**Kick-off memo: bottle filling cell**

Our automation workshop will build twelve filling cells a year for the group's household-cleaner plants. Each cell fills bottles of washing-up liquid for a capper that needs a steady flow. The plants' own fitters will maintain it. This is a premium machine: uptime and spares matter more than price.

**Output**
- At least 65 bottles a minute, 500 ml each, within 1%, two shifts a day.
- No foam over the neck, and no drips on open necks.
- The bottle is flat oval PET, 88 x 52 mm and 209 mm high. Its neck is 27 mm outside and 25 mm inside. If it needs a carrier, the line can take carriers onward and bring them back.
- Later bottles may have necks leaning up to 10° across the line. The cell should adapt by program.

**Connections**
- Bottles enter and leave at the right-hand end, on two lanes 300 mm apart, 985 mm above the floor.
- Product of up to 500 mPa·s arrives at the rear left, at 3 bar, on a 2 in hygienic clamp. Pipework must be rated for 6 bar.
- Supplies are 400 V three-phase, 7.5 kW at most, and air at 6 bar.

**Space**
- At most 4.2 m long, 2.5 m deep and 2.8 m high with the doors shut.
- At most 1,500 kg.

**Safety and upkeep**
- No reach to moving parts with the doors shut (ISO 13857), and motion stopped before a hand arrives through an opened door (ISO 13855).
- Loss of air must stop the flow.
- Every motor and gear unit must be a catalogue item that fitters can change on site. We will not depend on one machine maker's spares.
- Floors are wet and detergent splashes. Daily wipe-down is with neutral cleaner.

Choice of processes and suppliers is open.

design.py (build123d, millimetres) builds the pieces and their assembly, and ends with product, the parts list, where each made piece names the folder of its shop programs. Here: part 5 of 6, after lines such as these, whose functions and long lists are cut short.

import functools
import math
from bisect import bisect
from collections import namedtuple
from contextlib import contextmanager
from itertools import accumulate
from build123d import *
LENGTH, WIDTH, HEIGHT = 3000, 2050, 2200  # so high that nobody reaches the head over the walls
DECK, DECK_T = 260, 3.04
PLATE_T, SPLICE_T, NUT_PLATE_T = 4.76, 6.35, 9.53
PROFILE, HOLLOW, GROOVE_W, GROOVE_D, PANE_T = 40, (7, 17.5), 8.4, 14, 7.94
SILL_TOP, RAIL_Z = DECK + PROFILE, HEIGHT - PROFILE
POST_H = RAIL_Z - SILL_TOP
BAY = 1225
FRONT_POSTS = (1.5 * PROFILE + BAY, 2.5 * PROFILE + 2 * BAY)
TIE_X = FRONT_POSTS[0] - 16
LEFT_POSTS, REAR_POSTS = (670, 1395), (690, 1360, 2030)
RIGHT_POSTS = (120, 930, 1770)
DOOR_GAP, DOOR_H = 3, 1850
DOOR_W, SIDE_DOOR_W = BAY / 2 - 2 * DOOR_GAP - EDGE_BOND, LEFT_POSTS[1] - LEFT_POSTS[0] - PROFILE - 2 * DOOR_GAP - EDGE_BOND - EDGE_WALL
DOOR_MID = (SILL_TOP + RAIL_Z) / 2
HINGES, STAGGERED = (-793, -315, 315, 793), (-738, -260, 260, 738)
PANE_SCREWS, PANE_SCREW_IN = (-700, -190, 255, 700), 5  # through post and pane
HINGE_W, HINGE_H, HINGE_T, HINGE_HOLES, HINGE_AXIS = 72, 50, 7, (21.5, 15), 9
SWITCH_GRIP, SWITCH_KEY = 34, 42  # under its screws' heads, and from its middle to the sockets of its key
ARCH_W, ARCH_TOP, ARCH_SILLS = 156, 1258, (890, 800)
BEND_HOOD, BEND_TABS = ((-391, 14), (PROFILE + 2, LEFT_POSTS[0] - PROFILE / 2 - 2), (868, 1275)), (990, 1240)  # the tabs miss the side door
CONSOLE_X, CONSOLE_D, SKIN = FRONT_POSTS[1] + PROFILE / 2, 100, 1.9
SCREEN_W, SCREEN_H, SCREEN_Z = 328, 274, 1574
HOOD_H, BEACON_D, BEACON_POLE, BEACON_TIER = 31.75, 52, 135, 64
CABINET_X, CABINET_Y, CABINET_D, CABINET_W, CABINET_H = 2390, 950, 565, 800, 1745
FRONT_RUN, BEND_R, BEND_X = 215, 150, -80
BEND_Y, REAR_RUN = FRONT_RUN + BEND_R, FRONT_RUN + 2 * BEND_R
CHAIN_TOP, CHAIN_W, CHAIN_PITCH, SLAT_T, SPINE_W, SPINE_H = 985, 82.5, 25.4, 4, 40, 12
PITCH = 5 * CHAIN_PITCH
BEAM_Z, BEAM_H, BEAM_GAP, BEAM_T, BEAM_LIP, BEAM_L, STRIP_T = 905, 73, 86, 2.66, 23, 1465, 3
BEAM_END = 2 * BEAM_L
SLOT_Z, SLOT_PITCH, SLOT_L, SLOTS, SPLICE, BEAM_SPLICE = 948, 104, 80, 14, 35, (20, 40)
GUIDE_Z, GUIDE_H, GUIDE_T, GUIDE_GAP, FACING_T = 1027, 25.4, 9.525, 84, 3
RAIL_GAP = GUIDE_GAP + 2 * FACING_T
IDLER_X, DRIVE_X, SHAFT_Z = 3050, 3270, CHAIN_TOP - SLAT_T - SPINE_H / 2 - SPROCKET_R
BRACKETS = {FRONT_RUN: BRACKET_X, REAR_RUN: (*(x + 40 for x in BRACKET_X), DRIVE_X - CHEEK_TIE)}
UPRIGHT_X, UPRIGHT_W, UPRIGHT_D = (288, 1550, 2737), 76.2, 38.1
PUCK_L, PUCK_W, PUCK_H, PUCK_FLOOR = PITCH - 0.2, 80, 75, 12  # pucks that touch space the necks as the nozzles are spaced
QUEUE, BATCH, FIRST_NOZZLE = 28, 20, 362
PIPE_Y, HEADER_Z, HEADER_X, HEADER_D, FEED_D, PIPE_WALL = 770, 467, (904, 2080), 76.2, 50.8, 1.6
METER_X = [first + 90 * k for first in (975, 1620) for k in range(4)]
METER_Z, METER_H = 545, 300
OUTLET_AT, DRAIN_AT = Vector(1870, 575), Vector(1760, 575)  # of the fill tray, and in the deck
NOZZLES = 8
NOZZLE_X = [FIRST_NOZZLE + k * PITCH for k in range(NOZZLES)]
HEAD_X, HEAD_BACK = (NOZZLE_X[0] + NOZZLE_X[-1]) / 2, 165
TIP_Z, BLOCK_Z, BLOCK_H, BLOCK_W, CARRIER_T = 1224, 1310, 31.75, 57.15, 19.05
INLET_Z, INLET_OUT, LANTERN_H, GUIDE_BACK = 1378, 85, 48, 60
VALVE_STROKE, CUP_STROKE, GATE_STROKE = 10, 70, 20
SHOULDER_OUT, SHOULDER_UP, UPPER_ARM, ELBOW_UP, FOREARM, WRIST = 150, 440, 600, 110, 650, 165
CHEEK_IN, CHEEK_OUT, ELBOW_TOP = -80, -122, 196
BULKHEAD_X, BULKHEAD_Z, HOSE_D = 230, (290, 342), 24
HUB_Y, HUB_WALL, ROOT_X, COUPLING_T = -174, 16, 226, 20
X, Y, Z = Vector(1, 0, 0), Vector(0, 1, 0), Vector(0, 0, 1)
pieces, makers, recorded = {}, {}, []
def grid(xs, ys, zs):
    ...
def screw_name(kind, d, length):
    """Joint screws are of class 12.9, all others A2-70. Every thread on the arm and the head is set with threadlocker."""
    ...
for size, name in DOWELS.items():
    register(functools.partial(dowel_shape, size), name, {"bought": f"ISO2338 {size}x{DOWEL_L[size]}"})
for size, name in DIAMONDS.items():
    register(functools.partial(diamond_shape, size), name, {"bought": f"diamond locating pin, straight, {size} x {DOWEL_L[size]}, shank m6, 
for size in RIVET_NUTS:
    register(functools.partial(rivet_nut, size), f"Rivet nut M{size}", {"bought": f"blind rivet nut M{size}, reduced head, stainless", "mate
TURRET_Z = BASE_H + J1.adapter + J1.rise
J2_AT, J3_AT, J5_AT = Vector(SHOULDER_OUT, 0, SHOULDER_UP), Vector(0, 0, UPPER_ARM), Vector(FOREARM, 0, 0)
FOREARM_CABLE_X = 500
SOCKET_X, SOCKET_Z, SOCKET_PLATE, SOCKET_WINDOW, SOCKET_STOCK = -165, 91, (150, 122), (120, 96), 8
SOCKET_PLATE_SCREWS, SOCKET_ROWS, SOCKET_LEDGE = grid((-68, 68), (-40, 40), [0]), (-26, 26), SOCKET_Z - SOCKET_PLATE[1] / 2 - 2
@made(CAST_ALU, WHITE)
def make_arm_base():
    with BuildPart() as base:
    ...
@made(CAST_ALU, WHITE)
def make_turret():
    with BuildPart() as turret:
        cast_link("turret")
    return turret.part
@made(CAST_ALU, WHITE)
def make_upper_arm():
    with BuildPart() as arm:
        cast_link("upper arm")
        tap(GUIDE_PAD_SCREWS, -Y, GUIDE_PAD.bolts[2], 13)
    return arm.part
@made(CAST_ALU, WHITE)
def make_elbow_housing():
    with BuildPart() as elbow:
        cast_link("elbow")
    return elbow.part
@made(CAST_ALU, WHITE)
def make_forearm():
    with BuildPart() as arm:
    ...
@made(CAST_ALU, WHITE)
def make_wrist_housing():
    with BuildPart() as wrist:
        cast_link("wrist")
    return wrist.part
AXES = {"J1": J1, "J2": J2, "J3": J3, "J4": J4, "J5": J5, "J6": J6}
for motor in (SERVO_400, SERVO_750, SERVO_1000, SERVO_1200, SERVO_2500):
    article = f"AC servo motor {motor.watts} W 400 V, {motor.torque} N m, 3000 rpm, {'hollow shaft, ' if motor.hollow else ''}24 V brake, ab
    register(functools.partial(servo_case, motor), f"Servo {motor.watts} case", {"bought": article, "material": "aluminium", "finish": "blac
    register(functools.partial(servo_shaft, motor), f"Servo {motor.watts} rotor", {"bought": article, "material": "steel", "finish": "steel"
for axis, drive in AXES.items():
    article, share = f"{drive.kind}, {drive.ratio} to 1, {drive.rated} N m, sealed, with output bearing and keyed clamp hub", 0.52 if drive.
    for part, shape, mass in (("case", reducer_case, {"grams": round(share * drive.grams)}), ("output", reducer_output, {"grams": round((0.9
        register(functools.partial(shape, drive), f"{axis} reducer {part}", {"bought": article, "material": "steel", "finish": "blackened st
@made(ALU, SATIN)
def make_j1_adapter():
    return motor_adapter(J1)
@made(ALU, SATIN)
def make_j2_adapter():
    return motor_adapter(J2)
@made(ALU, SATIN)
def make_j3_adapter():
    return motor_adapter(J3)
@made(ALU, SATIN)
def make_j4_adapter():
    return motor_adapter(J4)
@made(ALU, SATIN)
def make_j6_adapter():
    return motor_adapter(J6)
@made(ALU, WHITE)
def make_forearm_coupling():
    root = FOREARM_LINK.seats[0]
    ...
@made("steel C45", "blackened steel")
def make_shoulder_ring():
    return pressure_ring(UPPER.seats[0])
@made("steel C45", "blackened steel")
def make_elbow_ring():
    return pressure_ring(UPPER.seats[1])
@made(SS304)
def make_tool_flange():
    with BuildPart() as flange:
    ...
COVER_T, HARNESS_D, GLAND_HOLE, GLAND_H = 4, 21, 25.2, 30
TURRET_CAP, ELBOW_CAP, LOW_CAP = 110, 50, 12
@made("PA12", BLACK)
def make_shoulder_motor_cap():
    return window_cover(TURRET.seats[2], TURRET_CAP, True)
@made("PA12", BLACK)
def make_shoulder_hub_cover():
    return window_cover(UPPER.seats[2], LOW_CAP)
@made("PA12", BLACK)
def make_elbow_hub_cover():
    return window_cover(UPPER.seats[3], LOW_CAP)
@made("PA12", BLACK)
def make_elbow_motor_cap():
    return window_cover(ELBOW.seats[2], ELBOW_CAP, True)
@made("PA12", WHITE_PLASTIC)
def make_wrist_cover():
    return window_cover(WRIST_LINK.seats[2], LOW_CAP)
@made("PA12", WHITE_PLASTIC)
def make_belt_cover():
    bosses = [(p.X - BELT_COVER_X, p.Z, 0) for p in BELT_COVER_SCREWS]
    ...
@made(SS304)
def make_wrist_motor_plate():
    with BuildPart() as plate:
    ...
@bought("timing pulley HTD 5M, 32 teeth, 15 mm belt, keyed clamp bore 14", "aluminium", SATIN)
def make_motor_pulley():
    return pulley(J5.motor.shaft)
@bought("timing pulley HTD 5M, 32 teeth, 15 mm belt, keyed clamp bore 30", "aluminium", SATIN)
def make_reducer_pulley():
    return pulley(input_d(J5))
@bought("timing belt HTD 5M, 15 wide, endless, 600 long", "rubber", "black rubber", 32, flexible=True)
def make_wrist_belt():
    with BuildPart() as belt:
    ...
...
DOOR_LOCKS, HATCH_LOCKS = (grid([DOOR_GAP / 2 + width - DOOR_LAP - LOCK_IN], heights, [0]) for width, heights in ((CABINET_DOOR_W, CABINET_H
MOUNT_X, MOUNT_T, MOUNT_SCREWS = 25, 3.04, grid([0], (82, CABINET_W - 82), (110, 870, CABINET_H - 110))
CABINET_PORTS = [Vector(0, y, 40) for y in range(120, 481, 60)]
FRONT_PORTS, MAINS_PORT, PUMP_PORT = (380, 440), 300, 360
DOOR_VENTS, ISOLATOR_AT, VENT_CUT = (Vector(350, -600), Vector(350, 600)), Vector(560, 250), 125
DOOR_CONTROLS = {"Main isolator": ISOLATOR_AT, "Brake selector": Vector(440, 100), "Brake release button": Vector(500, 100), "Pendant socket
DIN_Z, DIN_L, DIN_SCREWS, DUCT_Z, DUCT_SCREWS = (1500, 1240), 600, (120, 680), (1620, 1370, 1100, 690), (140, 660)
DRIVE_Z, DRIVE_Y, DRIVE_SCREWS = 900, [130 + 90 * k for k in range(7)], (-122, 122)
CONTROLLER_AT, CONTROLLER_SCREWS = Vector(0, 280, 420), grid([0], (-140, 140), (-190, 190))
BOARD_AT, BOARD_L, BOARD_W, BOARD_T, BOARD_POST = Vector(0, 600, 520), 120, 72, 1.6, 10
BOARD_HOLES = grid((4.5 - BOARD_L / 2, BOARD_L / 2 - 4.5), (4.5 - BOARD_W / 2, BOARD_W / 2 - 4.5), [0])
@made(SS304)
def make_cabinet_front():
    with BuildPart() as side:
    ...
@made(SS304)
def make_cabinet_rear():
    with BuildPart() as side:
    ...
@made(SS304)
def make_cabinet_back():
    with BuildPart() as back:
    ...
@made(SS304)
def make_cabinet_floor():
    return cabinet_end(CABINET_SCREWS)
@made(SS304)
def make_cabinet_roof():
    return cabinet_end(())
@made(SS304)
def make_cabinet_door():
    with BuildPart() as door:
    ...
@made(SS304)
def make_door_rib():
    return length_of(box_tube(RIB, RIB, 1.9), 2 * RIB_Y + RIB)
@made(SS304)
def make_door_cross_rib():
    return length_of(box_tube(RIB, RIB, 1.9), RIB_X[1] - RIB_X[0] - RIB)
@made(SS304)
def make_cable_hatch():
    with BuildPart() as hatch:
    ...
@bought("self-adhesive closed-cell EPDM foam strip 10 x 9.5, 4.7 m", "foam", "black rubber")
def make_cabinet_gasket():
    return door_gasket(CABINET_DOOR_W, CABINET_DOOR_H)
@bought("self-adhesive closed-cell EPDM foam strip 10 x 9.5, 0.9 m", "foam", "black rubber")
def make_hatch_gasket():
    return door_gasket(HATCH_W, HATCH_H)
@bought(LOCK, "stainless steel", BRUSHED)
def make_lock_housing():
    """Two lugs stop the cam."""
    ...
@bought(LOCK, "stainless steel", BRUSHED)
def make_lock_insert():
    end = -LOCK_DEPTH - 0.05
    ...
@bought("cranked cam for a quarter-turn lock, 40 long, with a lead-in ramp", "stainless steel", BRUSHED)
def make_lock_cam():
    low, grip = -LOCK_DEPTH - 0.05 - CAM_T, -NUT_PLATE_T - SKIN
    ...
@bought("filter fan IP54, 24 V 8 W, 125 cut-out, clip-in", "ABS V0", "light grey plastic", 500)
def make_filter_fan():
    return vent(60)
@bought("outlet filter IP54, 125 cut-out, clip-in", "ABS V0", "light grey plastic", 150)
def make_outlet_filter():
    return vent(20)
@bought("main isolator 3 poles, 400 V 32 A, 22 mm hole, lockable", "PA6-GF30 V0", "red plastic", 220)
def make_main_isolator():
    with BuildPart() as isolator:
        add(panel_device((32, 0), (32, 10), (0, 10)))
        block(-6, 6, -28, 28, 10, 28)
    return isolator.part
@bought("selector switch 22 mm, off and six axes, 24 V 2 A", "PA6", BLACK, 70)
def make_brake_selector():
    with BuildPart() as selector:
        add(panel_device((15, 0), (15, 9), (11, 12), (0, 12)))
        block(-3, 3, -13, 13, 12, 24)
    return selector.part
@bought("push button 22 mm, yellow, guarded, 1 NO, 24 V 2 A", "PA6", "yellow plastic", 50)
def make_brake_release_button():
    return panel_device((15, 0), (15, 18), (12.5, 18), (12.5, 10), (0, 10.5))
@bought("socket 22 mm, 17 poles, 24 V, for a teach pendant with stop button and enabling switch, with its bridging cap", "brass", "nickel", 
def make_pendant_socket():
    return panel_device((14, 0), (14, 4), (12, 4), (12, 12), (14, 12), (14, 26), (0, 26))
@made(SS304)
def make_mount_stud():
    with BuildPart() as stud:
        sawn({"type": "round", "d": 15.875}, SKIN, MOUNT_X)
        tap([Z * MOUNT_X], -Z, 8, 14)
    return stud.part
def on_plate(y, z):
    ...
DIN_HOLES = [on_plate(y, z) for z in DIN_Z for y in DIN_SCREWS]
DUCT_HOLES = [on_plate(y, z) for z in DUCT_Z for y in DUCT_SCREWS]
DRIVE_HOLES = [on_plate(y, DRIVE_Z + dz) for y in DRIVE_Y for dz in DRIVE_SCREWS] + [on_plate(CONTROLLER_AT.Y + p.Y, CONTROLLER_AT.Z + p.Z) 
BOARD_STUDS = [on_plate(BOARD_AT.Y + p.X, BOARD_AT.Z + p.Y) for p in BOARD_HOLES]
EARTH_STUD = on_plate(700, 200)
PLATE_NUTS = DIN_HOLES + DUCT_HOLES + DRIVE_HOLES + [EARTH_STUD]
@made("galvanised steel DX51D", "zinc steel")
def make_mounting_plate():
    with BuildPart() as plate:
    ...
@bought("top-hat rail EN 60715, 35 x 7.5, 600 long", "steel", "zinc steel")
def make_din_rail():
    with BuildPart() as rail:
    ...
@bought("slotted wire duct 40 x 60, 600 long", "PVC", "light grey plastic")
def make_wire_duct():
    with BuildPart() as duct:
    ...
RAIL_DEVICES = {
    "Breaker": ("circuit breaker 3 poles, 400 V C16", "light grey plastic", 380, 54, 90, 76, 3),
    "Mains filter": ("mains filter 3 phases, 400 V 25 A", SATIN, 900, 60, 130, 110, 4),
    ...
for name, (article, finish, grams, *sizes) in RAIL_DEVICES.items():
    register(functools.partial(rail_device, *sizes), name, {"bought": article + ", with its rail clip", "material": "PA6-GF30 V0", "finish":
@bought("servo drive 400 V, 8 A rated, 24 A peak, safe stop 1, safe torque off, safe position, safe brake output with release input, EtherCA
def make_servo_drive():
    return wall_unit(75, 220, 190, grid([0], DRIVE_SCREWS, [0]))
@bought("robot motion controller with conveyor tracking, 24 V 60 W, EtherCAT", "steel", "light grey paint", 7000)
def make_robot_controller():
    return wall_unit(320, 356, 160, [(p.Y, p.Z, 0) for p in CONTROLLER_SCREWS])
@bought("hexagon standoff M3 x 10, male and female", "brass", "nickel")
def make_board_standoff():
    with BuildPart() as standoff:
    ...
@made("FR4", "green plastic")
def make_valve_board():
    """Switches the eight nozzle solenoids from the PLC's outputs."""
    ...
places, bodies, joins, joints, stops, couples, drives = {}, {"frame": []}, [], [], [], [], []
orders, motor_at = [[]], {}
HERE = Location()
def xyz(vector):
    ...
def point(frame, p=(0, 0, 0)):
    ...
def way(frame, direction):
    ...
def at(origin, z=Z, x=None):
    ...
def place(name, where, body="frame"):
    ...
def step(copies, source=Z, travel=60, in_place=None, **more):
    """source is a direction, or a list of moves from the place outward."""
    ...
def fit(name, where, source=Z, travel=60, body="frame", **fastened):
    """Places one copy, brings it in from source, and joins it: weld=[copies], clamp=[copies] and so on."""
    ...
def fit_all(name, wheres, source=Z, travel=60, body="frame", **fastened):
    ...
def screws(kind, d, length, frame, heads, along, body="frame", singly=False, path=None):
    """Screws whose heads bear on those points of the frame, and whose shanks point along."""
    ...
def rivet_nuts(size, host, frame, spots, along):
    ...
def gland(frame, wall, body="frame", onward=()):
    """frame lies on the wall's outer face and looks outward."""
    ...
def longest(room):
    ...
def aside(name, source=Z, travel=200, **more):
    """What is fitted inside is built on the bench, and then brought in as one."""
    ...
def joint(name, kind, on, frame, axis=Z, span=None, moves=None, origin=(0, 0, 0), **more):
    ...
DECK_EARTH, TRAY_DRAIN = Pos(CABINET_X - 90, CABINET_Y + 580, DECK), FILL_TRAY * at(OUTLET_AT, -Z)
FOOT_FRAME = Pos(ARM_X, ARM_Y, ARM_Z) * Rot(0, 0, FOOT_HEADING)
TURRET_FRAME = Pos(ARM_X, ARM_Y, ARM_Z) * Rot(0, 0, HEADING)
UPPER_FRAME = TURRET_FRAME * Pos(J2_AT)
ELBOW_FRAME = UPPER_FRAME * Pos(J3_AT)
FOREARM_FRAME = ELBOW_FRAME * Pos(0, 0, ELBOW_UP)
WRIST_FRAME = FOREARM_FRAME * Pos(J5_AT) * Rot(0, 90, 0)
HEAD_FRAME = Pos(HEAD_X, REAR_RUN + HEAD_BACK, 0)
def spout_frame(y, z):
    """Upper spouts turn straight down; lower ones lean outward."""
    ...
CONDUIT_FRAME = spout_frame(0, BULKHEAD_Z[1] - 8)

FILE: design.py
def bracket(frame):
    """frame lies on the beam's face at the slot, and looks outward with X upward."""
    fit("Bracket arm", frame * Pos(ARM_MIDDLE - SLOT_Z, 0, 0), way(frame, Z), 20)
    screws("Cap", 6, 30, frame, [Z * ARM_GRIP], -Z)
    return frame


def beam_face(x, run, side, z=SLOT_Z):
    return at((x, run + side * BEAM_OUT, z), Y * side, Z)


def build_beam_side(run, side, shaft_x):
    """Two slotted channels and a cheek, spliced end to end."""
    across = lambda x, z: at((x, run + side * BEAM_OUT, z), Y * -side, X * side)
    for x in (BEAM_L / 2, 1.5 * BEAM_L):
        fit("Beam side", across(x, BEAM_Z + BEAM_H / 2), Z, 20)
    cheek = fit(f"{'Idler' if run == FRONT_RUN else 'Drive'} {'rear' if side > 0 else 'front'} cheek", across(BEAM_END, BEAM_TOP), X, 20)
    rivet_nuts(4, cheek, Pos(shaft_x, run + side * BEAM_OUT, SHAFT_Z), SHROUD_SCREWS, Y * -side)
    fit("Return shoe", at((SHOE_X, run + side * (BEAM_GAP - SHOE_T) / 2 + SHOE_T / 2, RETURN_Z), -Y, X), Y * -side, 20)
    screws("Button", 6, 20, Pos(SHOE_X, run + side * BEAM_OUT, RETURN_Z), [(p.X, 0, p.Y) for p in SHOE_SCREWS], Y * -side)
    for x in (0, BEAM_L, BEAM_END):
        fit("Splice strip", across(x, SLOT_Z) * Pos(0, 0, BEAM_T), Y * -side, 20)
        screws("Button", 6, 10, beam_face(x, run, side), [Y * side * hand * s for s in BEAM_SPLICE for hand in ((-1, 1) if x else (1,))], -Z)
    if (run, side) == (REAR_RUN, 1):
        fit("Gate block", Pos(GATE_X, run + BEAM_OUT + GATE_T / 2, SLOT_Z), Y, 20)
        bolt_through(beam_face(GATE_X, run, side), [Y * x for x in GATE_SCREWS], GATE_T, 35)


def clip_on(name, where, host):
    copy = place(name, where)
    step([copy], in_place="threaded")
    joins.append([copy, host, "clamp"])


def splice_bend(side):
    for run, outside in ((FRONT_RUN, -1), (REAR_RUN, 1)):
        screws("Button", 6, 10, beam_face(0, run, outside * side), [Y * outside * side * -s for s in BEAM_SPLICE], -Z)


def build_bend(centre, arms):
    """Two discs turn the chain's inner side round the bend; its outer side slides on strips."""
    with aside("inner bend", -X, 200):
        plate = fit("Inner bend plate", centre * Pos(0, 0, SLOT_Z - INNER_BEND_H / 2))
        bridge = fit("Disc bridge", centre * Pos(0, 0, SLOT_Z - NUT_PLATE_T / 2), weld=[plate])
        axle = fit("Disc axle", centre * Pos(0, 0, DISC_Z["return disc"] + 1), weld=[bridge])
    splice_bend(-1)
    for (body, z), up in zip(DISC_Z.items(), (Z, -Z)):
        face = centre * at(Z * z, up)
        unit = [place("Corner disc", face, body), place("Corner disc hub", face)]
        step(unit, [up * 24, X * -300])
        joins.append([unit[1], axle, "clamp"])
        joint(body, "hinge", "frame", face, -Z)
    with aside("outer bend", -X, 220):
        plate = fit("Outer bend plate", centre * Pos(0, 0, BEAM_Z))
        lips = [fit("Outer bend lip", centre * Pos(0, 0, z), source, 20, weld=[plate]) for z, source in ((BEAM_Z, -Z), (BEAM_TOP - BEAM_T, Z))]
        fit("Small nut", at((BEND_X - BEND_R - BEAM_GAP / 2 + 0.09, BEND_Y, SLOT_Z), X, Y), X, 10)
        arms[1].append(bracket(at((BEND_X - BEND_R - BEAM_OUT, BEND_Y, SLOT_Z), -X, Z)))
    splice_bend(1)
    clip_on("Outer return strip", centre * Pos(0, 0, BEAM_Z + BEAM_T), lips[0])
    clip_on("Outer wear strip", centre * Pos(0, 0, BEAM_TOP), lips[1])


def build_conveyor():
    arms = {1: [], -1: []}
    for run, outside, shaft_x in ((FRONT_RUN, -1, IDLER_X), (REAR_RUN, 1, DRIVE_X)):
        for side in (-1, 1):
            hang_brackets = lambda: arms[side * outside].extend(bracket(beam_face(x, run, side)) for x in BRACKETS[run])
            with aside(f"beam {run} {'rear' if side > 0 else 'front'}", Z if side < 0 else Y, 100 if side < 0 else 12):
                build_beam_side(run, side, shaft_x)
                if side < 0:
                    fit_all("Beam spacer", [at((x, run - BEAM_GAP / 2, SLOT_Z), Y) for x in BRACKETS[run]], Y, 30)
                    hang_brackets()
            if side < 0:
                screws("Button", 6, 20, HERE, grid(UPRIGHT_X, [run - BEAM_GAP / 2], [SLOT_Z]), -Y)
            else:
                hang_brackets()
            if side != outside:
                channel, turn = f"Beam side-{len(places['Beam side'])}", Rot(0, 0, 90 - 90 * side)
                clip_on("Inner wear strip" if run == FRONT_RUN else "Inner rear strip", Pos(STRIP_ENDS[run] / 2, run, BEAM_TOP) * turn, channel)
                clip_on("Inner return strip", Pos(BEAM_END / 2, run, BEAM_Z + BEAM_T) * turn, channel)
    centre = Pos(BEND_X, BEND_Y, 0)
    build_bend(centre, arms)
    wheels = [build_shaft("idler", IDLER_X, FRONT_RUN), build_shaft("conveyor", DRIVE_X, REAR_RUN)]
    step([place("Slat chain", centre * Pos(0, 0, CHAIN_TOP))], in_place="threaded")
    couples.append({"follows": "idler", "drive": "conveyor", "between": wheels, "belt": "Slat chain-1", "crossed": True})
    for name, x, run in (("End shroud", IDLER_X, FRONT_RUN), ("Drive shroud", DRIVE_X, REAR_RUN)):
        fit(name, at((x + SHROUD_R + SKIN, run, SHAFT_Z), -X, -Y), X, 440)
        for side in (-1, 1):
            screws("Button", 4, 12, Pos(x, run + side * (BEAM_OUT + SKIN), SHAFT_Z), SHROUD_SCREWS, Y * -side)
    gate = at((GATE_X, REAR_RUN + BEAM_OUT + GATE_T, GATE_Z), Y, X)
    cylinder = [place("Gate cylinder", gate), place("Gate rod", gate, "gate")]
    step(cylinder, Y, 30)
    joint("gate", "slide", "frame", gate, -Z, (0, GATE_STROKE))
    drives.append({"joint": "gate", "by": cylinder, "rated": 115, "peak": 165, "speed": 200})
    for name, side in (("Inner", -1), ("Outer", 1)):
        with aside(name.lower() + " guide", Z, 90):
            rail = fit(name + " guide rail", centre * Pos(0, 0, GUIDE_Z))
            fit(name + " rear rail", at((0, REAR_RUN + side * (RAIL_GAP + GUIDE_T) / 2, GUIDE_Z), X, Y))
            splice = at((RAIL_JOINT, REAR_RUN + side * (RAIL_GAP / 2 + GUIDE_T), GUIDE_Z), Y * side, X)
            fit("Rail splice", splice, Y * side, 10)
            screws("Button", 6, 12, splice, grid((-SPLICE, SPLICE), [0], [PLATE_T]), -Z)
            for arm in arms[side]:
                out = way(arm, Z)
                fit("Bracket rod", arm * Pos(GUIDE_Z - SLOT_Z, 0, RAIL_GAP / 2 + GUIDE_T - BEAM_OUT), out, 10)
                post = at(point(arm, (GUIDE_Z - SLOT_Z, 0, POST_OUT)), Z, out)
                with aside(f"post {len(places['Bracket rod'])}", out, 40):
                    head = fit("Post head", post)
                    fit("Bracket post", post, -Z, 10, weld=[head])
                screws("Set", 6, 8, post, [Z * (ROD_D / 2 + 8)], -Z)
        for arm in arms[side]:
            screws("Cap", 6, 10, arm, [(ARM_MIDDLE - SLOT_Z - 6, POST_D / 2 + 9.95, POST_OUT)], -Y)
        clip_on(name + " rail facing", centre * Pos(0, 0, GUIDE_Z), rail)
    for x in (EYE_X, OUTFEED_EYE_X):
        eye = Pos(x, REAR_RUN + (RAIL_GAP + GUIDE_T) / 2, GUIDE_Z + GUIDE_H / 2)
        fit("Photo eye", eye)
        screws("Cap", 4, 12, eye, [Z * 4], -Z)


def build_shaft(body, x, run):
    """A keyed sprocket between two collars, on a shaft in two flange bearings."""
    frame, driven = at((x, run, SHAFT_Z), Y, X), body == "conveyor"
    with aside(body + " shaft", X, 140):
        shaft = fit("Drive shaft" if driven else "Idler shaft", frame, body=body)
        fit("Shaft key", frame, X, 20, body, press=[shaft])
        wheel = fit("Sprocket", frame, -Y, 90, body)
        for z, source in ((-SPROCKET_HUB / 2 - 12, -Y), (SPROCKET_HUB / 2, Y)):
            fit("Shaft collar", frame * Pos(0, 0, z), source, 150, body, clamp=[shaft])
    for side in (-1, 1):
        face = beam_face(x, run, side, SHAFT_Z)
        unit = [place("Bearing housing", face), place("Bearing insert", face, body)]
        step(unit, Y * side, 110 if side > 0 else 30)
        joins.append([unit[1], shaft, "clamp"])
        bolt_through(face, [X * p.Z for p in BEARING_BOLTS], 4, 20, 8)
    joint(body, "hinge", "frame", frame)
    if driven:
        fit("Shaft key", frame * Pos(0, 0, DRIVE_KEYS[1]), X, 20, body, press=[shaft])
        fit_all("Gearbox spacer", [frame * Pos(p + Z * BEAM_OUT) for p in GEARBOX_BOLTS], Y)
        motor = [place("Conveyor gear motor", frame * Pos(0, 0, GEARBOX_AT) * Rot(0, 0, 180)), place("Conveyor gear output", frame * Pos(0, 0, GEARBOX_AT), body)]
        step(motor, Y, 80)
        joins.append([motor[1], shaft, "clamp"])
        bolt_through(frame * Pos(0, 0, BEAM_OUT), GEARBOX_BOLTS, GEARBOX_OFF + 8, 55)
        drives.append({"joint": body, "by": motor, "rated": 100, "peak": 250, "speed": 360})
    return wheel


def bolt_through(face, holes, grip, length, size=6):
    fit_all("Small nut" if size == 6 else "Bearing nut", [face * at(p - Z * BEAM_T, -Z) for p in holes], [way(face, Z) * -9, X * 100] if size == 8 else -way(face, Z), 4)
    screws("Cap", size, length, face, [p + Z * grip for p in holes], -Z)


def on_line(s):
    """The place of a puck at distance s along the chain, counted from the bend's end."""
    if s >= 0:
        return Pos(BEND_X + s, REAR_RUN, CHAIN_TOP)
    if s <= -math.pi * BEND_R:
        return Pos(BEND_X - s - math.pi * BEND_R, FRONT_RUN, CHAIN_TOP)
    return Pos(BEND_X, BEND_Y, CHAIN_TOP) * Rot(0, 0, math.degrees(-s / BEND_R)) * Pos(0, BEND_R - 0.6, 0)


def load_pucks():
    """Those past the gate ride the chain as one batch; the queue waits behind it. They slide in along the runs, or drop into the bend."""
    spots = {k: on_line(FIRST_NOZZLE - BEND_X + k * PITCH) for k in range(-QUEUE, BATCH)}
    for k, where in sorted(spots.items(), key=lambda spot: spot[1].position.X):
        x = where.position.X
        with aside(f"puck {k + QUEUE + 1}", *((Z, 80) if x < BEND_X else (X, DRIVE_X + 150 - x))):
            if k < 0:
                fit("Empty bottle", where * Pos(0, 0, PUCK_FLOOR), Z, 70, rests=[fit("Puck", where, Z, 80, rests=["Slat chain-1"])])
            else:
                fit("Puck", where, Z, 80, "batch")
                names = ("Part filled bottle", "Part dose of liquid") if k < NOZZLES else ("Filled bottle", "Full dose of liquid")
                step([place(name, where * Pos(0, 0, PUCK_FLOOR), "batch") for name in names], Z, 70)
    joint("batch", "slide", "frame", on_line(FIRST_NOZZLE - BEND_X), X, (0, TRACK), lifts_off=True, comes_out=True)


def cover_bend():
    (back, _), ys, zs = BEND_HOOD
    fit("Bend hood", at((back, sum(ys) / 2, sum(zs) / 2), X, Y), -X, 420)
    screws("Button", 6, 12, HERE, grid([-SKIN], (EDGE, LEFT_POSTS[0]), BEND_TABS), X)


TRACK = 4.5 * PITCH
CORNERS = [(Vector(x, y), turn) for x, y, turn in ((EDGE, EDGE, 0), (LENGTH - EDGE, EDGE, 90), (LENGTH - EDGE, WIDTH - EDGE, 180), (EDGE, WIDTH - EDGE, 270))]
POSTS = [("Front corner post", EDGE, EDGE, 0), ("Middle post", FRONT_POSTS[0], EDGE, 0), ("Console post", FRONT_POSTS[1], EDGE, 0), ("Side door post", EDGE, LEFT_POSTS[0], 0), ("Side post", EDGE, LEFT_POSTS[1], 0),
         ("Rear corner post", EDGE, WIDTH - EDGE, 0), ("Rear corner post", LENGTH - EDGE, WIDTH - EDGE, -90), *[("Rear post", x, WIDTH - EDGE, 0) for x in REAR_POSTS],
         *[("Side post", LENGTH - EDGE, y, turn) for y, turn in zip(RIGHT_POSTS, (0, 180, 0))]]


def rail_frame(kind, z, up):
    """Four rails and four corner cubes; up points to the posts."""
    for name, origin, along, x in (("Front", (0, EDGE, z), X, Y), ("Rear", (0, WIDTH - EDGE, z), X, Y), ("Left", (EDGE, 0, z), Y, -X), ("Right", (LENGTH - EDGE, 0, z), Y, -X)):
        fit(f"{name} {kind}", at(origin, along, x))
        if name == "Front":
            cubes(CORNERS[:2], z, up)
    cubes(CORNERS[2:], z, up)
    for p, turn in CORNERS:
        for inward in (X, Y):
            screws("Cap", 6, 20, Pos(p + Z * z) * Rot(0, 0, turn), [inward * (EDGE - CUBE_GRIP)], inward)


def cubes(corners, z, up):
    fit_all("Corner cube", [Pos(p + Z * z) * Rot(0, 0, turn) * (HERE if up.Z > 0 else Rot(0, 0, 90) * Rot(180, 0, 0)) for p, turn in corners])


def screw_posts(z, up):
    screws("Cap", 6, 20, HERE, [p + Z * z - up * CUBE_GRIP for p, _ in CORNERS], up)
    posts = [(x, y) for name, x, y, _ in POSTS if "corner" not in name]
    for spots, length in ((posts, 55), ([(x, EDGE) for x in CONSOLE_SCREWS], 50)):
        screws("Countersunk", 6, length, HERE, [Vector(x, y, z) - up * (PROFILE - SUNK) for x, y in spots], up)


def plug_cubes(z):
    for k, (p, turn) in enumerate(CORNERS):
        for inward in (X, Y):
            frame = Pos(p + Z * z) * Rot(0, 0, turn) * at(inward * -EDGE, -inward)
            fit("Hole plug", frame, way(frame, Z), 10, press=[f"Corner cube-{k + 1 + 4 * (z > SILL_TOP)}"])


TERMINALS, CONSOLE_EARTH = (at((CONSOLE_GLAND.X + x, y, z), Y, -X) for x, y, z in ((36, SKIN + NUT_PLATE_T, 1230), (-70, SKIN, 1150)))


def build_console():
    with aside("console"):
        shell = fit("Console shell", HERE)
        for z, source in ((SILL_TOP, -Z), (RAIL_Z - SPLICE_T, Z)):
            fit("Console end", Pos(0, 0, z), source, weld=[shell])
        fit("Nut plate", TERMINALS * Pos(0, 0, -NUT_PLATE_T), Y, weld=[shell])
        fit("Earth stud", CONSOLE_EARTH, Y, weld=[shell])
        rivet_nuts(4, shell, HERE, BACK_SCREWS, -Y)
        fit("Console terminals", TERMINALS, Y)
        screws("Cap", 6, 12, TERMINALS, hinge_holes(0, [0], 4), -Z)
        fit("Cable bush", Pos(BEACON_AT.X, BEACON_AT.Y, RAIL_Z - SPLICE_T), Z, 10, snap=["Console end-2"])
        screen = at((CONSOLE_MID, 0, SCREEN_Z), -Y, X)
        step([place(name, screen) for name in ("Screen case", "Screen bezel", "Screen glass")], -Y)
        joins.extend([face, "Screen case-1", "glue"] for face in ("Screen bezel-1", "Screen glass-1"))  # bonded by the panel's maker
        screws("Cap", 4, 10, screen, [p - Z * SKIN for p in SCREEN_SCREWS], Z)
        for p, name, plate in zip(BUTTONS, ("Start button", "Stop button", "Key selector", "Reset button", "Emergency stop", "Power lamp"), ("Legend plate",) * 4 + ("Stop disc", None)):
            if plate:
                fit(plate, at(p, -Y, X), -Y, 10)
            fit(name, at(p - Y * bool(plate), -Y, X), -Y)
            fit("Ring nut", at(p + Y * SKIN, Y, X), Y)
        with aside("console back", Y, 60):
            fit("Console back", HERE)
            gland(at(CONSOLE_GLAND + Y * SKIN, Y), SKIN)
        screws("Button", 4, 12, HERE, [p + Y * SKIN for p in BACK_SCREWS], -Y)

def pane_across(name, x, y, z, along):
    """A pane that slides down the grooves of two posts; (x, y) is the middle of the first."""
    normal = along.cross(Z)
    frame, size = at(Vector(x, y, z) + along * (EDGE - PANE_REACH) - normal * PANE_T / 2, normal, along), makers[name]().bounding_box().size
    edges = [(0, size.Y / 2, -X, Y), (size.X, size.Y / 2, X, Y), *([] if "low" in name else [(size.X / 2, size.Y, Y, X)])]
    with aside(f"pane {len(orders[-1])}", Z, RAIL_Z - z + 5):
        sheet = fit(name, frame)
        for a, b, out, run in edges:
            fit("Pane pad", frame * at((a, b, PANE_T / 2), out, run), way(frame, out), 10, glue=[sheet])


def raise_guard():
    with aside("guard", Z, 900):
        rail_frame("sill", DECK + EDGE, Z)
        for name, x, y, turn in POSTS:
            fit(name, Pos(x, y, DOOR_MID) * Rot(0, 0, turn))
        build_console()
        screw_posts(SILL_TOP, Z)
        plug_cubes(DECK + EDGE)
    screws("Countersunk", 6, 55, HERE, [p + Z * (PROFILE - SUNK) for p in SILL_SCREWS], -Z)
    pane_across("Left low pane", EDGE, EDGE, SILL_TOP, Y)
    pane_across("Right low pane", LENGTH - EDGE, RIGHT_POSTS[0], SILL_TOP, Y)


def close_guard():
    for name, x, y, z in (("Left arch pane", EDGE, EDGE, ARCH_SILLS[0]), ("Right arch pane", LENGTH - EDGE, RIGHT_POSTS[0], ARCH_SILLS[1]), ("Left rear pane", EDGE, LEFT_POSTS[1], SILL_TOP), ("Right rear pane", LENGTH - EDGE, RIGHT_POSTS[2], SILL_TOP)):
        pane_across(name, x, y, z, Y)
    for name, x in zip(("Feed pane", "Rear pane", "Rear pane", "Wide rear pane"), (EDGE, *REAR_POSTS)):
        pane_across(name, x, WIDTH - EDGE, SILL_TOP, X)
    for name, x, y, turn in POSTS:
        for spot, into in map(pane_screw, POST_GROOVES.get(name, ())):
            screws("Button", 4, 30, Pos(x, y, DOOR_MID) * Rot(0, 0, turn), [spot + Z * z for z in PANE_SCREWS], into)
    with aside("top frame"):
        rail_frame("top rail", RAIL_Z + EDGE, -Z)
        fit("Top tie", at((TIE_X, 0, RAIL_Z + EDGE), Y, -X))
    screw_posts(RAIL_Z, -Z)
    for y, inward in ((SUNK, Y), (WIDTH - SUNK, -Y)):
        fit("Tie screw", at((TIE_X, y, RAIL_Z + EDGE), -inward), -inward, 57)
    plug_cubes(RAIL_Z + EDGE)
    with aside("hood"):
        hood = fit("Beacon hood", at((0, HOOD_W / 2, HEIGHT + HOOD_H / 2), X, Y))
        for x, out in ((LENGTH - SKIN - HOOD_L, -X), (LENGTH - SKIN, X)):
            fit("Hood cap", at((x, HOOD_W / 2, HEIGHT + HOOD_H / 2), out, Y), out, weld=[hood])
        rivet_nuts(4, hood, Pos(BEACON_AT), BEACON_SCREWS, -Z)
        fit("Hood bush", at((BEACON_AT.X, BEACON_AT.Y, HEIGHT + SKIN), -Z), -Z, 10, snap=[hood])
    fit_all(screw_name("Cap", 6, 12), [Pos(x, EDGE, HEIGHT + SKIN) for x in HOOD_SCREWS], Z, 45)
    fit_all("Hole plug", [Pos(x, EDGE, HEIGHT + HOOD_H) for x in HOOD_SCREWS], Z, 10, press=[hood])
    tiers = ("Green tier", "Amber tier", "Red tier", "Beacon cap")
    step([place("Beacon pole", Pos(BEACON_AT)), *[place(name, Pos(BEACON_AT + Z * (BEACON_FOOT + k * BEACON_TIER))) for k, name in enumerate(tiers)]])
    screws("Button", 4, 16, Pos(BEACON_AT), [p + Z * 3 for p in BEACON_SCREWS], -Z)


DOOR_SWING = {"side door": 95, "cabinet door": 135.5}  # the others fold right back


def nut_plates(origin, along, inward, hinges, side, depth):
    """Behind the hinges' leaves: side is 1 on the door and -1 on its frame."""
    return [at(Vector(origin) + along * side * HINGE_HOLES[0] + Z * h + inward * depth, inward, along) for h in hinges]


def hang(body, name, origin, along, inward, hinges, t, extras, hook=None):
    """Hangs a door whose hinge line passes through origin on the outer face. One with cams is hooked behind its lip and swung home before it gets its hinges."""
    hand = along.cross(inward).Z
    face = at(origin, -inward, along * hand)
    frame = at(Vector(origin) + inward * t, -inward, along) if hand > 0 else at(origin, inward, along)
    knuckles = [at(Vector(origin) - inward * HINGE_AXIS + Z * h, Z * hand, along) for h in hinges]
    holes = lambda side: hinge_holes(side * hand * HINGE_HOLES[0], hinges, HINGE_T)
    swung = {"turn": {"at": xyz(hook), "axis": xyz(along.cross(inward)), "angle": 2}} if hook else {}

    def fit_hinges():
        for knuckle in knuckles:
            step([place("Hinge fixed leaf", knuckle), place("Hinge moving leaf", knuckle, body)], -inward, 20)
        screws("Button", 6, longest(HINGE_T + t + NUT_PLATE_T + 1.5), face, holes(1), -Z, body)

    with aside(body, [along * -13, inward * -100] if hook else -inward, 100, **swung):
        leaf = fit(name, frame, body=body)
        fit_all("Nut plate", nut_plates(origin, along, inward, hinges, 1, t), inward, 12, body, weld=[leaf] if hook else [])
        latch = extras(frame, face)
        if not hook:
            fit_hinges()
    if hook:
        fit_hinges()
    screws("Button", 6, 16, face, holes(-1), -Z)
    joint(body, "hinge", "frame", knuckles[0], -Z, (0, DOOR_SWING.get(body, 172)))
    return latch, joints[-1]


def latched(door, catch):
    latch, hinge = door
    hinge["holds_by"] = [latch, catch]
    stops.append({"joint": hinge["name"], "at": 0, "between": [latch, catch]})


def hang_guard_door(body, name, origin, along, inward, hinges, latch):
    spot = Vector(origin) + along * latch + inward * PANE_T
    seat = at(spot + inward * ACTUATOR_T + Z * POST_H / 2, Z, inward.cross(Z))
    switch = fit("Side door switch" if name == "Side door" else "Door switch", seat, -Z, 20)
    screws("Cap", 4, 40, seat, grid(SWITCH_SCREWS, [EDGE - PANE_T - ACTUATOR_T], [-SWITCH_GRIP]), Z)
    catch = at(spot + along * CATCH_AHEAD + inward * ACTUATOR_T - Z * POST_H / 2, Z, inward.cross(Z))
    fit("Door catch", catch, Z, 20)
    screws("Cap", 4, 30, catch, grid(CATCH_SCREWS, [EDGE - PANE_T - ACTUATOR_T], [CATCH_H]), -Z)

    def extras(frame, face):
        width = SIDE_DOOR_W if name == "Side door" else DOOR_W
        edge = at(Vector(origin) + along * (DOOR_GAP / 2 + width) + inward * PANE_T / 2, inward.cross(along), along)
        bed = fit("Edge bed", edge, along, 30, body, glue=[f"{name}-{len(places[name])}"])
        fit("Door edge", edge, along, 30, body, glue=[bed])
        strike = at(spot + along * CATCH_AHEAD + Z * (STRIKE_UP - POST_H / 2), inward, along)
        fit("Door strike", strike, inward, 10, body)
        screws("Button", 4, 12, strike, grid(CATCH_SCREWS, [0], [-PANE_T]), Z, body)
        plate = at(spot + Z * (POST_H / 2 - ACTUATOR_DROP), inward, along)
        actuator = fit("Switch actuator", plate, inward, 10, body)
        screws("Button", 4, 12, plate, grid(ACTUATOR_SCREWS, [0], [-PANE_T]), Z, body)
        return actuator

    latched(hang(body, name, origin, along, inward, hinges, PANE_T, extras), switch)


def hang_doors():
    for k, (middle, along) in enumerate([(x, along) for x in BAY_MIDDLES for along in (X, -X)], 1):
        origin = Vector(middle, 0, DOOR_MID) - along * (BAY - DOOR_GAP) / 2
        hang_guard_door(f"door {k}", "Staggered door" if k == 2 else "Front door", origin, along, Y, STAGGERED if k == 2 else HINGES, FRONT_LATCH)
    hang_guard_door("side door", "Side door", (0, LEFT_POSTS[0] + EDGE + DOOR_GAP / 2, DOOR_MID), Y, X, HINGES, SIDE_LATCH)


CABINET = Pos(CABINET_X, CABINET_Y, DECK)
RAIL_ROWS = (("Breaker", "Breaker", "Mains filter", "Contactor", "Contactor", "Terminal row"), ("Power supply", "Safety relay", "Line controller", "Gate valve", "Brake battery"))
# body, leaf, gasket, hinge line on the leaf's outer face, along, inward, hinges, locks, what the cams grip
CABINET_DOORS = (("hatch", "Cable hatch", "Hatch gasket", point(CABINET, (HATCH_X + DOOR_GAP / 2, -NUT_PLATE_T, HATCH_Z)), X, Y, HATCH_HINGES, HATCH_LOCKS, "Cabinet front-1"),
                 ("cabinet door", "Cabinet door", "Cabinet gasket", point(CABINET, (CABINET_D + NUT_PLATE_T, CABINET_LIP - HINGE_OUT, CABINET_H / 2)), Y, -X, CABINET_HINGES, DOOR_LOCKS, "Cabinet rear-1"))
SHELL_EARTH, THROUGH_DOOR = CABINET * at((SKIN, 560, 45), X), [Z * 100, X * 700]
device_at = {}


def on_mount(y, z):
    return CABINET * at(on_plate(y, z), X, Y)


def build_cabinet():
    with aside("cabinet", Z, 1950):
        floor = fit("Cabinet floor", CABINET)
        back = fit("Cabinet back", CABINET, -X, weld=[floor])
        front = fit("Cabinet front", CABINET, -Y, weld=[floor, back])
        rear = fit("Cabinet rear", CABINET * Pos(0, CABINET_W, CABINET_H) * Rot(180, 0, 0), Y, weld=[floor, back])
        for _, _, _, origin, along, inward, hinges, *_ in CABINET_DOORS:
            fit_all("Nut plate", nut_plates(origin, along, inward, hinges, -1, 0), -inward, 12, weld=[front])
        fit("Cabinet roof", CABINET * Pos(0, CABINET_W, CABINET_H) * Rot(180, 0, 0), weld=[back, front, rear])
        fit_all("Mount stud", [CABINET * at(p, X) for p in MOUNT_SCREWS], X, weld=[back])
        fit("Earth stud", SHELL_EARTH, X, weld=[back])
        low = CABINET_PORTS[0].Z
        for frame in (*(at(p, -X) for p in CABINET_PORTS), *(at((x, 0, low), -Y) for x in FRONT_PORTS), *(at((x, CABINET_W, low), Y) for x in (MAINS_PORT, PUMP_PORT))):
            gland(CABINET * frame, SKIN, onward=THROUGH_DOOR)
        with aside("mounting plate", X, 560):
            rivet_nuts(5, fit("Mounting plate", CABINET), CABINET, PLATE_NUTS, -X)
            rails = fit_all("Din rail", [on_mount(CABINET_W / 2, z) for z in DIN_Z], X)
            fit_all("Wire duct", [on_mount(CABINET_W / 2, z) for z in DUCT_Z], X)
            fit_all("Servo drive", [on_mount(y, DRIVE_Z) for y in DRIVE_Y], X)
            fit("Robot controller", on_mount(CONTROLLER_AT.Y, CONTROLLER_AT.Z), X)
            screws("Button", 5, 16, CABINET, [p + X * t for holes, t in ((DIN_HOLES, 1), (DUCT_HOLES, 2), (DRIVE_HOLES, 3), ([EARTH_STUD], 0)) for p in holes], -X)
            for rail, z, row in zip(rails, DIN_Z, RAIL_ROWS):
                y = 125
                for name in row:
                    width = RAIL_DEVICES[name][3]
                    device_at[fit(name, on_mount(y + width / 2, z), X, clamp=[rail])] = Vector(y + width / 2, z)
                    y += width + 12
            fit_all("Board standoff", [CABINET * at(p, X) for p in BOARD_STUDS], X)
            board = on_mount(BOARD_AT.Y, BOARD_AT.Z) * Pos(0, 0, BOARD_POST)
            fit("Valve board", board, X)
            screws("Cap", 3, 6, board, [p + Z * BOARD_T for p in BOARD_HOLES], -Z)
        screws("Cap", 8, 12, CABINET, [on_plate(p.Y, p.Z) for p in MOUNT_SCREWS], -X)
    screws("Button", 6, 20, CABINET, [p + Z * FLOOR_T for p in CABINET_SCREWS], -Z, path=THROUGH_DOOR)
    for door in CABINET_DOORS:
        hang_sealed(*door)


def hang_sealed(body, name, seal, origin, along, inward, hinges, spots, lip):
    """A leaf of the cabinet, with its gasket and its locks; it opens when all their cams are turned back."""
    locks = {f"{body} lock {k}": p for k, p in enumerate(spots, 1)}

    def extras(frame, face):
        if body == "cabinet door":
            door_fittings(face)
        fit(seal, frame, inward, 12, body, glue=[name + "-1"])
        for lock, p in locks.items():
            seat = face * Pos(p)
            unit = [place("Lock housing", seat, body), place("Lock insert", seat, lock)]
            step(unit, -inward, 30)
            fit("Ring nut", seat * Pos(0, 0, -FLOOR_T - 8), inward, 30, body)
            cam = fit("Lock cam", seat, inward, 12, lock)
            screws("Button", 4, 8, seat, [Z * (-LOCK_DEPTH - 0.05 - CAM_T)], Z, lock)
            joint(lock, "hinge", body, seat, span=(0, 90), holds_by=unit[::-1])
            stops.extend({"joint": lock, "at": end, "between": [cam, unit[0]]} for end in (0, 90))
        return cam

    cam, hinge = hang(body, name, origin, along, inward, hinges, FLOOR_T, extras, origin + along * (spots[0].X + LOCK_IN) + inward * (NUT_PLATE_T + SKIN))
    hinge.update(holds_by=[cam, lip], after={lock: 90 for lock in locks})


def door_fittings(face):
    inside, door = face * Pos(0, 0, -FLOOR_T - RIB / 2), ["Cabinet door-1"]
    ribs = fit_all("Door rib", [inside * at(X * x, Y) for x in RIB_X], -X, 30, "cabinet door", weld=door)
    fit_all("Door cross rib", [inside * at((sum(RIB_X) / 2, y), X) for y in (-RIB_Y, RIB_Y)], -X, 30, "cabinet door", weld=door + ribs)
    fit("Earth stud", face * at((90, -420, -FLOOR_T), -Z), -X, 30, "cabinet door", weld=door)
    for name, p in zip(("Filter fan", "Outlet filter"), DOOR_VENTS):  # their spring clips are not drawn
        fit(name, face * Pos(p), X, 70, "cabinet door", clamp=door)
    for name, p in DOOR_CONTROLS.items():
        fit(name, face * Pos(p), X, 70, "cabinet door")
        fit("Ring nut", face * Pos(p - Z * (FLOOR_T + 8)), -X, 60, "cabinet door")


# ---------------------------------------------------------------- hoses and cables
# Supply rails
#   400 V, 3 phases, 16 A: mains cord, isolator, breaker, filter, two contactors in series, seven servo drives (8 A rated, 24 A peak).
#   24 V, 20 A: second breaker, power supply; feeds the PLC, motion controller, safety relay, screen, meters, fan, door locks, the drives' logic and the brakes, and charges the brake battery.
#   Safe 24 V, 2 A: the safety relay's instant outputs; the only supply of the valve board, gate valve, dump valve, inlet valve and pump contact.
#   Earth: mains cord to the mounting plate, and from there to studs on the cabinet, its door, the deck and the console; each motor lead has its own core.
#   Air, 6 bar: service unit and its dump valve to the valve island, the gate valve and the inlet valve. Without air, springs shut the nozzles and the inlet.
#   Liquid, 3 bar, from the plant's pump, which runs only while the pump lead's contact is closed: 230 ml a second through each meter, 75 bottles a minute.
# Loads and inputs
#   J1 to J6 motors (2.6, 6.5, 3.1, 2.0, 1.1 and 1.1 A rated), brakes and encoders: drives 1 to 6, by two trunks of three leads and the two base sockets.
#   Conveyor motor (2.0 A) and its encoder: drive 7, by its own lead; the motion controller tracks that encoder.
#   Eight nozzle solenoids (42 mA each): valve board, by the island lead. Gate valve, beacon tiers and lamp: PLC outputs.
#   Eight flow meters, pressure sensor: PLC counters and inputs, by the meter bus and their own leads.
#     The outfeed eye checks each bottle against the chain's encoder; if one lags, the line has backed up, and the PLC shuts the nozzles and stops chain and arm in step.
#   Emergency stop, five door switches and the arm's safe zone: two channels of the safety relay. It drops the safe 24 V at once;
#     the drives brake arm and chain in step and set the brakes, and 0.5 s later it drops their torque and both contactors (stop category 1).
#   Teach pendant: its socket on the cabinet door; with the key at teach, its enabling switch lets the arm move at 250 mm/s with a door open.
#   Door locks (5 W each, from the 24 V rail): springs bolt them, and the safety relay frees them only when the seven drives report standstill.
#   Brake release: battery, button and selector on the cabinet door lift one brake at a time, with the mains off.
#   Start, stop, reset, key and screen: PLC, by the console lead. Fan: 24 V rail.
cables, LEAD_D, TRUNK_D = [], 7, 16.5  # a trunk is three leads in a sleeve
RUBBER, GREY, BLUE, EARTH = "black rubber", "grey plastic", "blue plastic", "#9acd32 plastic"


def on(body, frame, spot, heading=None):
    return body, point(frame, spot), heading and way(frame, heading)


def fixed(x, y, z, heading=None):
    return on("frame", HERE, (x, y, z), heading)


def headed(stations):
    """A station without a heading heads from the one before it to the one after."""
    spots = [s[1] for s in stations]
    return [(body, spot, (heading or spots[min(k + 1, len(spots) - 1)] - spots[max(k - 1, 0)]).normalized()) for k, (body, spot, heading) in enumerate(stations)]


def lay(d, finish, *stations):
    cables.append({"d": d, "finish": finish, "through": [[body, xyz(spot), xyz(heading)] for body, spot, heading in headed(stations)]})


def bundle(count, d, *stations):
    """The stations of each of count leads that lie in a ring round one way."""
    leads, side = [[] for _ in range(count)], Vector(1, 2, 3)
    for body, spot, heading in headed(stations):
        side = (side - heading * side.dot(heading)).normalized()
        for k, lead in enumerate(leads):
            lead.append((body, spot + side.rotate(Axis((0, 0, 0), heading), 360 * k / count) * d / 2 / math.sin(math.pi / count), heading))
    return leads


# For each nozzle: its port on the bulkhead, and the sag, waist and crest of its hose. Each hose is 30 or more longer than the far end of the stroke needs.
HOSE_RUNS = ((1, (740, 830, 1665), (600, 595, 1620), (440, 445, 1615)), (0, (715, 760, 1625), (665, 640, 1620), (560, 465, 1615)),
             (3, (860, 815, 1650), (760, 660, 1670), (685, 465, 1645)), (2, (775, 700, 1635), (765, 660, 1635), (715, 490, 1630)),
             (4, (1090, 795, 1650), (930, 645, 1680), (905, 460, 1640)), (5, (950, 670, 1715), (945, 625, 1715), (930, 435, 1675)),
             (6, (1050, 810, 1515), (930, 595, 1550), (1040, 460, 1590)), (7, (985, 775, 1645), (970, 645, 1575), (1030, 425, 1630)))
# For each meter: the crest, sag and rise of its hose on the way to the guide, with 65 or more of slack for the first axis's swing
FEED_RUNS = (((955, 845, 995), (905, 1015, 980), (875, 1110, 1060)), ((1035, 840, 995), (960, 1005, 980), (915, 1095, 1060)),
             ((1105, 840, 1000), (985, 1025, 970), (910, 1135, 1045)), ((1190, 840, 1000), (1040, 1010, 970), (955, 1120, 1040)),
             ((1530, 870, 1015), (1230, 985, 880), (1030, 1100, 1045)), ((1590, 800, 1015), (1310, 985, 885), (1085, 1090, 1075)),
             ((1695, 805, 1005), (1320, 980, 920), (1030, 1030, 1025)), ((1780, 800, 1010), (1365, 1000, 915), (1095, 1115, 1010)))
# and its bow from the guide round the elbow, measured from the third axis
ELBOW_BOWS = (((130, -280, -25), (55, -285, 195), (65, -190, 315)), ((130, -250, -20), (55, -260, 170), (60, -190, 275)),
              ((100, -280, -30), (30, -285, 180), (30, -200, 315)), ((100, -250, -25), (25, -260, 155), (30, -190, 280)),
              ((110, 130, -35), (25, 220, 145), (45, 155, 275)), ((110, 165, -25), (25, 250, 155), (40, 160, 315)),
              ((135, 140, -20), (55, 220, 140), (65, 175, 260)), ((145, 170, -25), (55, 250, 155), (65, 175, 305)))


def through_guide(spot):
    return [on("upper arm", UPPER_FRAME, Vector(spot) + Z * z, Z) for z in (-7, 4)]


def lay_hoses():
    down = (HOSE_SPOUT[2] - HOSE_SPOUT[1]).normalized()
    for x, meter, (port, sag, *on_head), (*free, rise), bow in zip(NOZZLE_X, METER_X, HOSE_RUNS, FEED_RUNS, ELBOW_BOWS):
        y, z = HOSE_PORTS[port]
        frame, bush = spout_frame(y, z), (HOSE_COLUMNS[abs(y) > 100], HOSE_ROWS[math.copysign(1, y)][BULKHEAD_Z.index(z)], HOSE_GUIDE_Z)
        lay(HOSE_D, RUBBER, fixed(meter, PIPE_Y, METER_Z + METER_H + HOSE_TAIL, Z), *[fixed(*p) for p in free], on("upper arm", HERE, rise), *through_guide(bush),
            *[on("elbow", ELBOW_FRAME, p) for p in bow], on("elbow", frame, HOSE_SPOUT[0] - X * BARB_L, X))
        lay(HOSE_D, RUBBER, on("elbow", frame, HOSE_SPOUT[2] + down * BARB_L, down), on("forearm", HERE, sag), *[on("head", HERE, p) for p in on_head],
            on("head", HERE, (x, REAR_RUN - INLET_OUT, ELBOW_TOP_Z - 10 + FERRULE_H), -Z))
    lay(HOSE_D, RUBBER, on("frame", TRAY_DRAIN, Z * BARB_L, Z), *(fixed(DRAIN_AT.X, DRAIN_AT.Y, DECK + z, -Z) for z in (280, -20)))
    conduit, coupling = functools.partial(on, "elbow", CONDUIT_FRAME), HEAD_FRAME * Pos(COUPLING_AT)
    sleeve = [conduit(AIR_SPOUT[2] + down * (CONDUIT_GLAND_L - GLAND_GRIP), down), on("forearm", HERE, (910, 885, 1610)), on("forearm", HERE, (910, 730, 1610)), on("head", HERE, (910, 655, 1530)), on("head", coupling, Z * COUPLING_H, -Z)]
    lay(34, "dark grey plastic", *sleeve)
    tubes = bundle(2 * NOZZLES, 4, conduit(AIR_SPOUT[0], X), conduit(X * 15, X), conduit(AIR_SPOUT[2] - down * 60, down), *sleeve)
    for k, x in enumerate(NOZZLE_X):
        y, start, nozzle = 20 * k - 70, HEAD_X + COUPLING_AT.X + 6 * k - 21, functools.partial(on, "head", Pos(x, REAR_RUN, 0))
        island, toward = functools.partial(on, "elbow", ELBOW_FRAME * Pos(ISLAND_X, 0, SHELF_TOP)), math.copysign(1, x - start)
        for port, tube in zip((-12, 12), tubes[2 * k:]):
            lay(4, RUBBER, island((port, y, 50), Z), island((-30, y, 66 + port / 3)), island((-58 - port / 3, y / 2, 0)), *tube)
        opens = [nozzle((-45, 80, BLOCK_TOP + 12)), nozzle((-44, 20, BLOCK_Z + 8)), nozzle((-42, -22, BLOCK_Z + 8)), nozzle((-42, -46, INLET_Z - 8), Z), nozzle((-12, -46, CYLINDER_Z - 22)), nozzle((0, -24, CYLINDER_Z + PORT_Z[0]), Y)]
        shuts = [nozzle((14, 95, CYLINDER_Z - 10)), nozzle((28, 20, CYLINDER_Z + 45)), nozzle((20, -34, CYLINDER_Z + PORT_Z[1])), nozzle((0, -24, CYLINDER_Z + PORT_Z[1]), Y)]
        for d, rise, end in ((6, 0, opens), (4, 6, shuts)):
            last = end[0][1].X - toward * 50
            along = [on("head", HERE, (a, REAR_RUN + 95, BLOCK_TOP + 14 + rise + 2 * k), X * toward) for a in (start + toward * 30, last)] if (last - start) * toward > 50 else []
            lay(d, RUBBER, on("head", HERE, (start, REAR_RUN + HEAD_BACK + COUPLING_AT.Y - 20, BLOCK_Z + 44 + rise), -Y), *along, *end)


def plug(axis):
    """The last two stations of a lead, beside and on the motor's plug."""
    motor, (body, frame) = AXES[axis].motor, motor_at[axis]
    return [on(body, frame, (x, motor.frame / 2 + y, 9 - 0.85 * motor.length), heading) for x, y, heading in ((-36, 2, None), (-10, 5, X))]


def lay_arm_harness():
    """One hybrid lead for each motor, with its brake and encoder; a sleeve holds those that loop from the turret to the elbow.
    The leads are threaded with bare crimp contacts, which then click into the keyed plugs at the windows."""
    base, turret, elbow, forearm = (functools.partial(on, *link) for link in (("frame", FOOT_FRAME), ("turret", TURRET_FRAME), ("elbow", ELBOW_FRAME), ("forearm", FOREARM_FRAME)))
    inlet = [lead for z in SOCKET_ROWS for lead in bundle(3, LEAD_D, *[base((x, 0, SOCKET_Z + z), X) for x in (SOCKET_X + 11, -122)])]
    rise = bundle(5, LEAD_D, base((-36, 0, 122), (1, 0, 1)), base((0, 0, 175), Z), turret((0, 0, TURRET_Z + 25), Z))
    glands = 88 + TURRET_CAP, 84 + ELBOW_CAP
    sleeve = [turret(J2_AT + Y * (glands[0] + GLAND_H), Y), turret(J2_AT + (-10, glands[0] + 120, 85)), on("upper arm", UPPER_FRAME, (-40, 210, 330)), elbow((-15, glands[1] + 120, -85)), elbow(Y * (glands[1] + GLAND_H), -Y)]
    loop = bundle(4, LEAD_D, turret((75, 35, 385), (3, 2, 2)), turret(J2_AT + (-41, 75, -41), Y), turret(J2_AT + (-41, 130, -41), Y), turret(J2_AT + Y * (glands[0] - 10), Y), *sleeve, elbow(Y * (glands[1] - 10), -Y))
    roll = bundle(2, LEAD_D, elbow((-35, 72, 35), -Y), elbow((-62, 22, 90)), elbow((-14, 0, ELBOW_UP), X), elbow((190, 0, ELBOW_UP), X), forearm((ROOT_X + 20, 0, 0), X), forearm((345, 0, 0), X))
    cheek = [forearm((440, 2, 0)), forearm((485, -30, 0)), forearm((FOREARM_CABLE_X, CHEEK_OUT + 25, 0), -Y), forearm((FOREARM_CABLE_X, CHEEK_OUT - 5, 0), -Y), forearm((560, -166, 0), X), forearm((FOREARM - 22, -174, 0), X)]
    wrist = [((0, -58, 0), Y), ((-14, -37, 0), (-2, 1, 0)), ((-34, -12, 0), Y), ((-28, 26, 0), None), ((-6.5, 35, 0), X)]  # round the back of the motor
    ends = ([base((-50, 35, 75)), *plug("J1")],
            [*rise[4], turret((70, 40, 400)), turret((84, 52, 450)), *plug("J2")],
            [*rise[3], *loop[3], elbow((-30, 88, 30)), *plug("J3")],
            [*rise[2], *loop[2], elbow((-34, 72, 36), -Y), elbow((-40, 36, 54)), elbow((-15, -20, 60)), *plug("J4")],
            [*rise[1], *loop[1], *roll[1], forearm((378, -20, 16)), *plug("J5")],
            [*rise[0], *loop[0], *roll[0], *cheek, forearm((FOREARM, -152, 0), Y), *[on("wrist", WRIST_FRAME, *station) for station in wrist]])
    for start, end in zip(inlet, ends):
        lay(LEAD_D, RUBBER, *start, *end)
    lay(HARNESS_D, RUBBER, *sleeve)


def terminal(copy, end, k=0):
    """The station on a rail device's k-th terminal; end is 1 for its upper row and -1 for its lower."""
    w, h, depth, ways = RAIL_DEVICES[copy.rsplit("-", 1)[0]][3:]
    return on("frame", on_mount(*tuple(device_at[copy])[:2]), (w * ((k + 0.5) / ways - 0.5), end * (h / 2 - 10), depth - 18))


def drive_plug(k, upper=False):
    return on("frame", on_mount(DRIVE_Y[k], DRIVE_Z), (0, -70 + 55 * upper, 204))


def wire(d, finish, start, end, out=270):
    """A wire that leaves one device's front and reaches another's, clear of all that stands between."""
    lift = lambda station: fixed(CABINET_X + out, station[1].Y, station[1].Z + math.copysign(12, (start[1] + end[1]).Z / 2 - station[1].Z))
    lay(d, finish, (*start[:2], X), lift(start), lift(end), (*end[:2], -X))


def from_port(k, station, lift=0):
    """From a device in the cabinet out through a gland in its back; lift parts the leads that share one."""
    port = point(CABINET, CABINET_PORTS[k] + Z * lift)
    return [(*station[:2], X), fixed(CABINET_X + 290 + 12 * k - lift, port.Y, station[1].Z - 90), fixed(CABINET_X + 270 + 12 * k - lift, port.Y, DECK + 140), fixed(*(port + X * 90), -X), fixed(*(port - X * (GLAND_H + 5)), -X)]


def from_front(x, station):
    port = point(CABINET, (x, 0, CABINET_PORTS[0].Z))
    return [(*station[:2], X), fixed(port.X, station[1].Y, station[1].Z - 110), fixed(port.X, port.Y + 110, port.Z + 110), fixed(*(port + Y * 15), -Y), fixed(*(port - Y * (GLAND_H + 5)), -Y)]
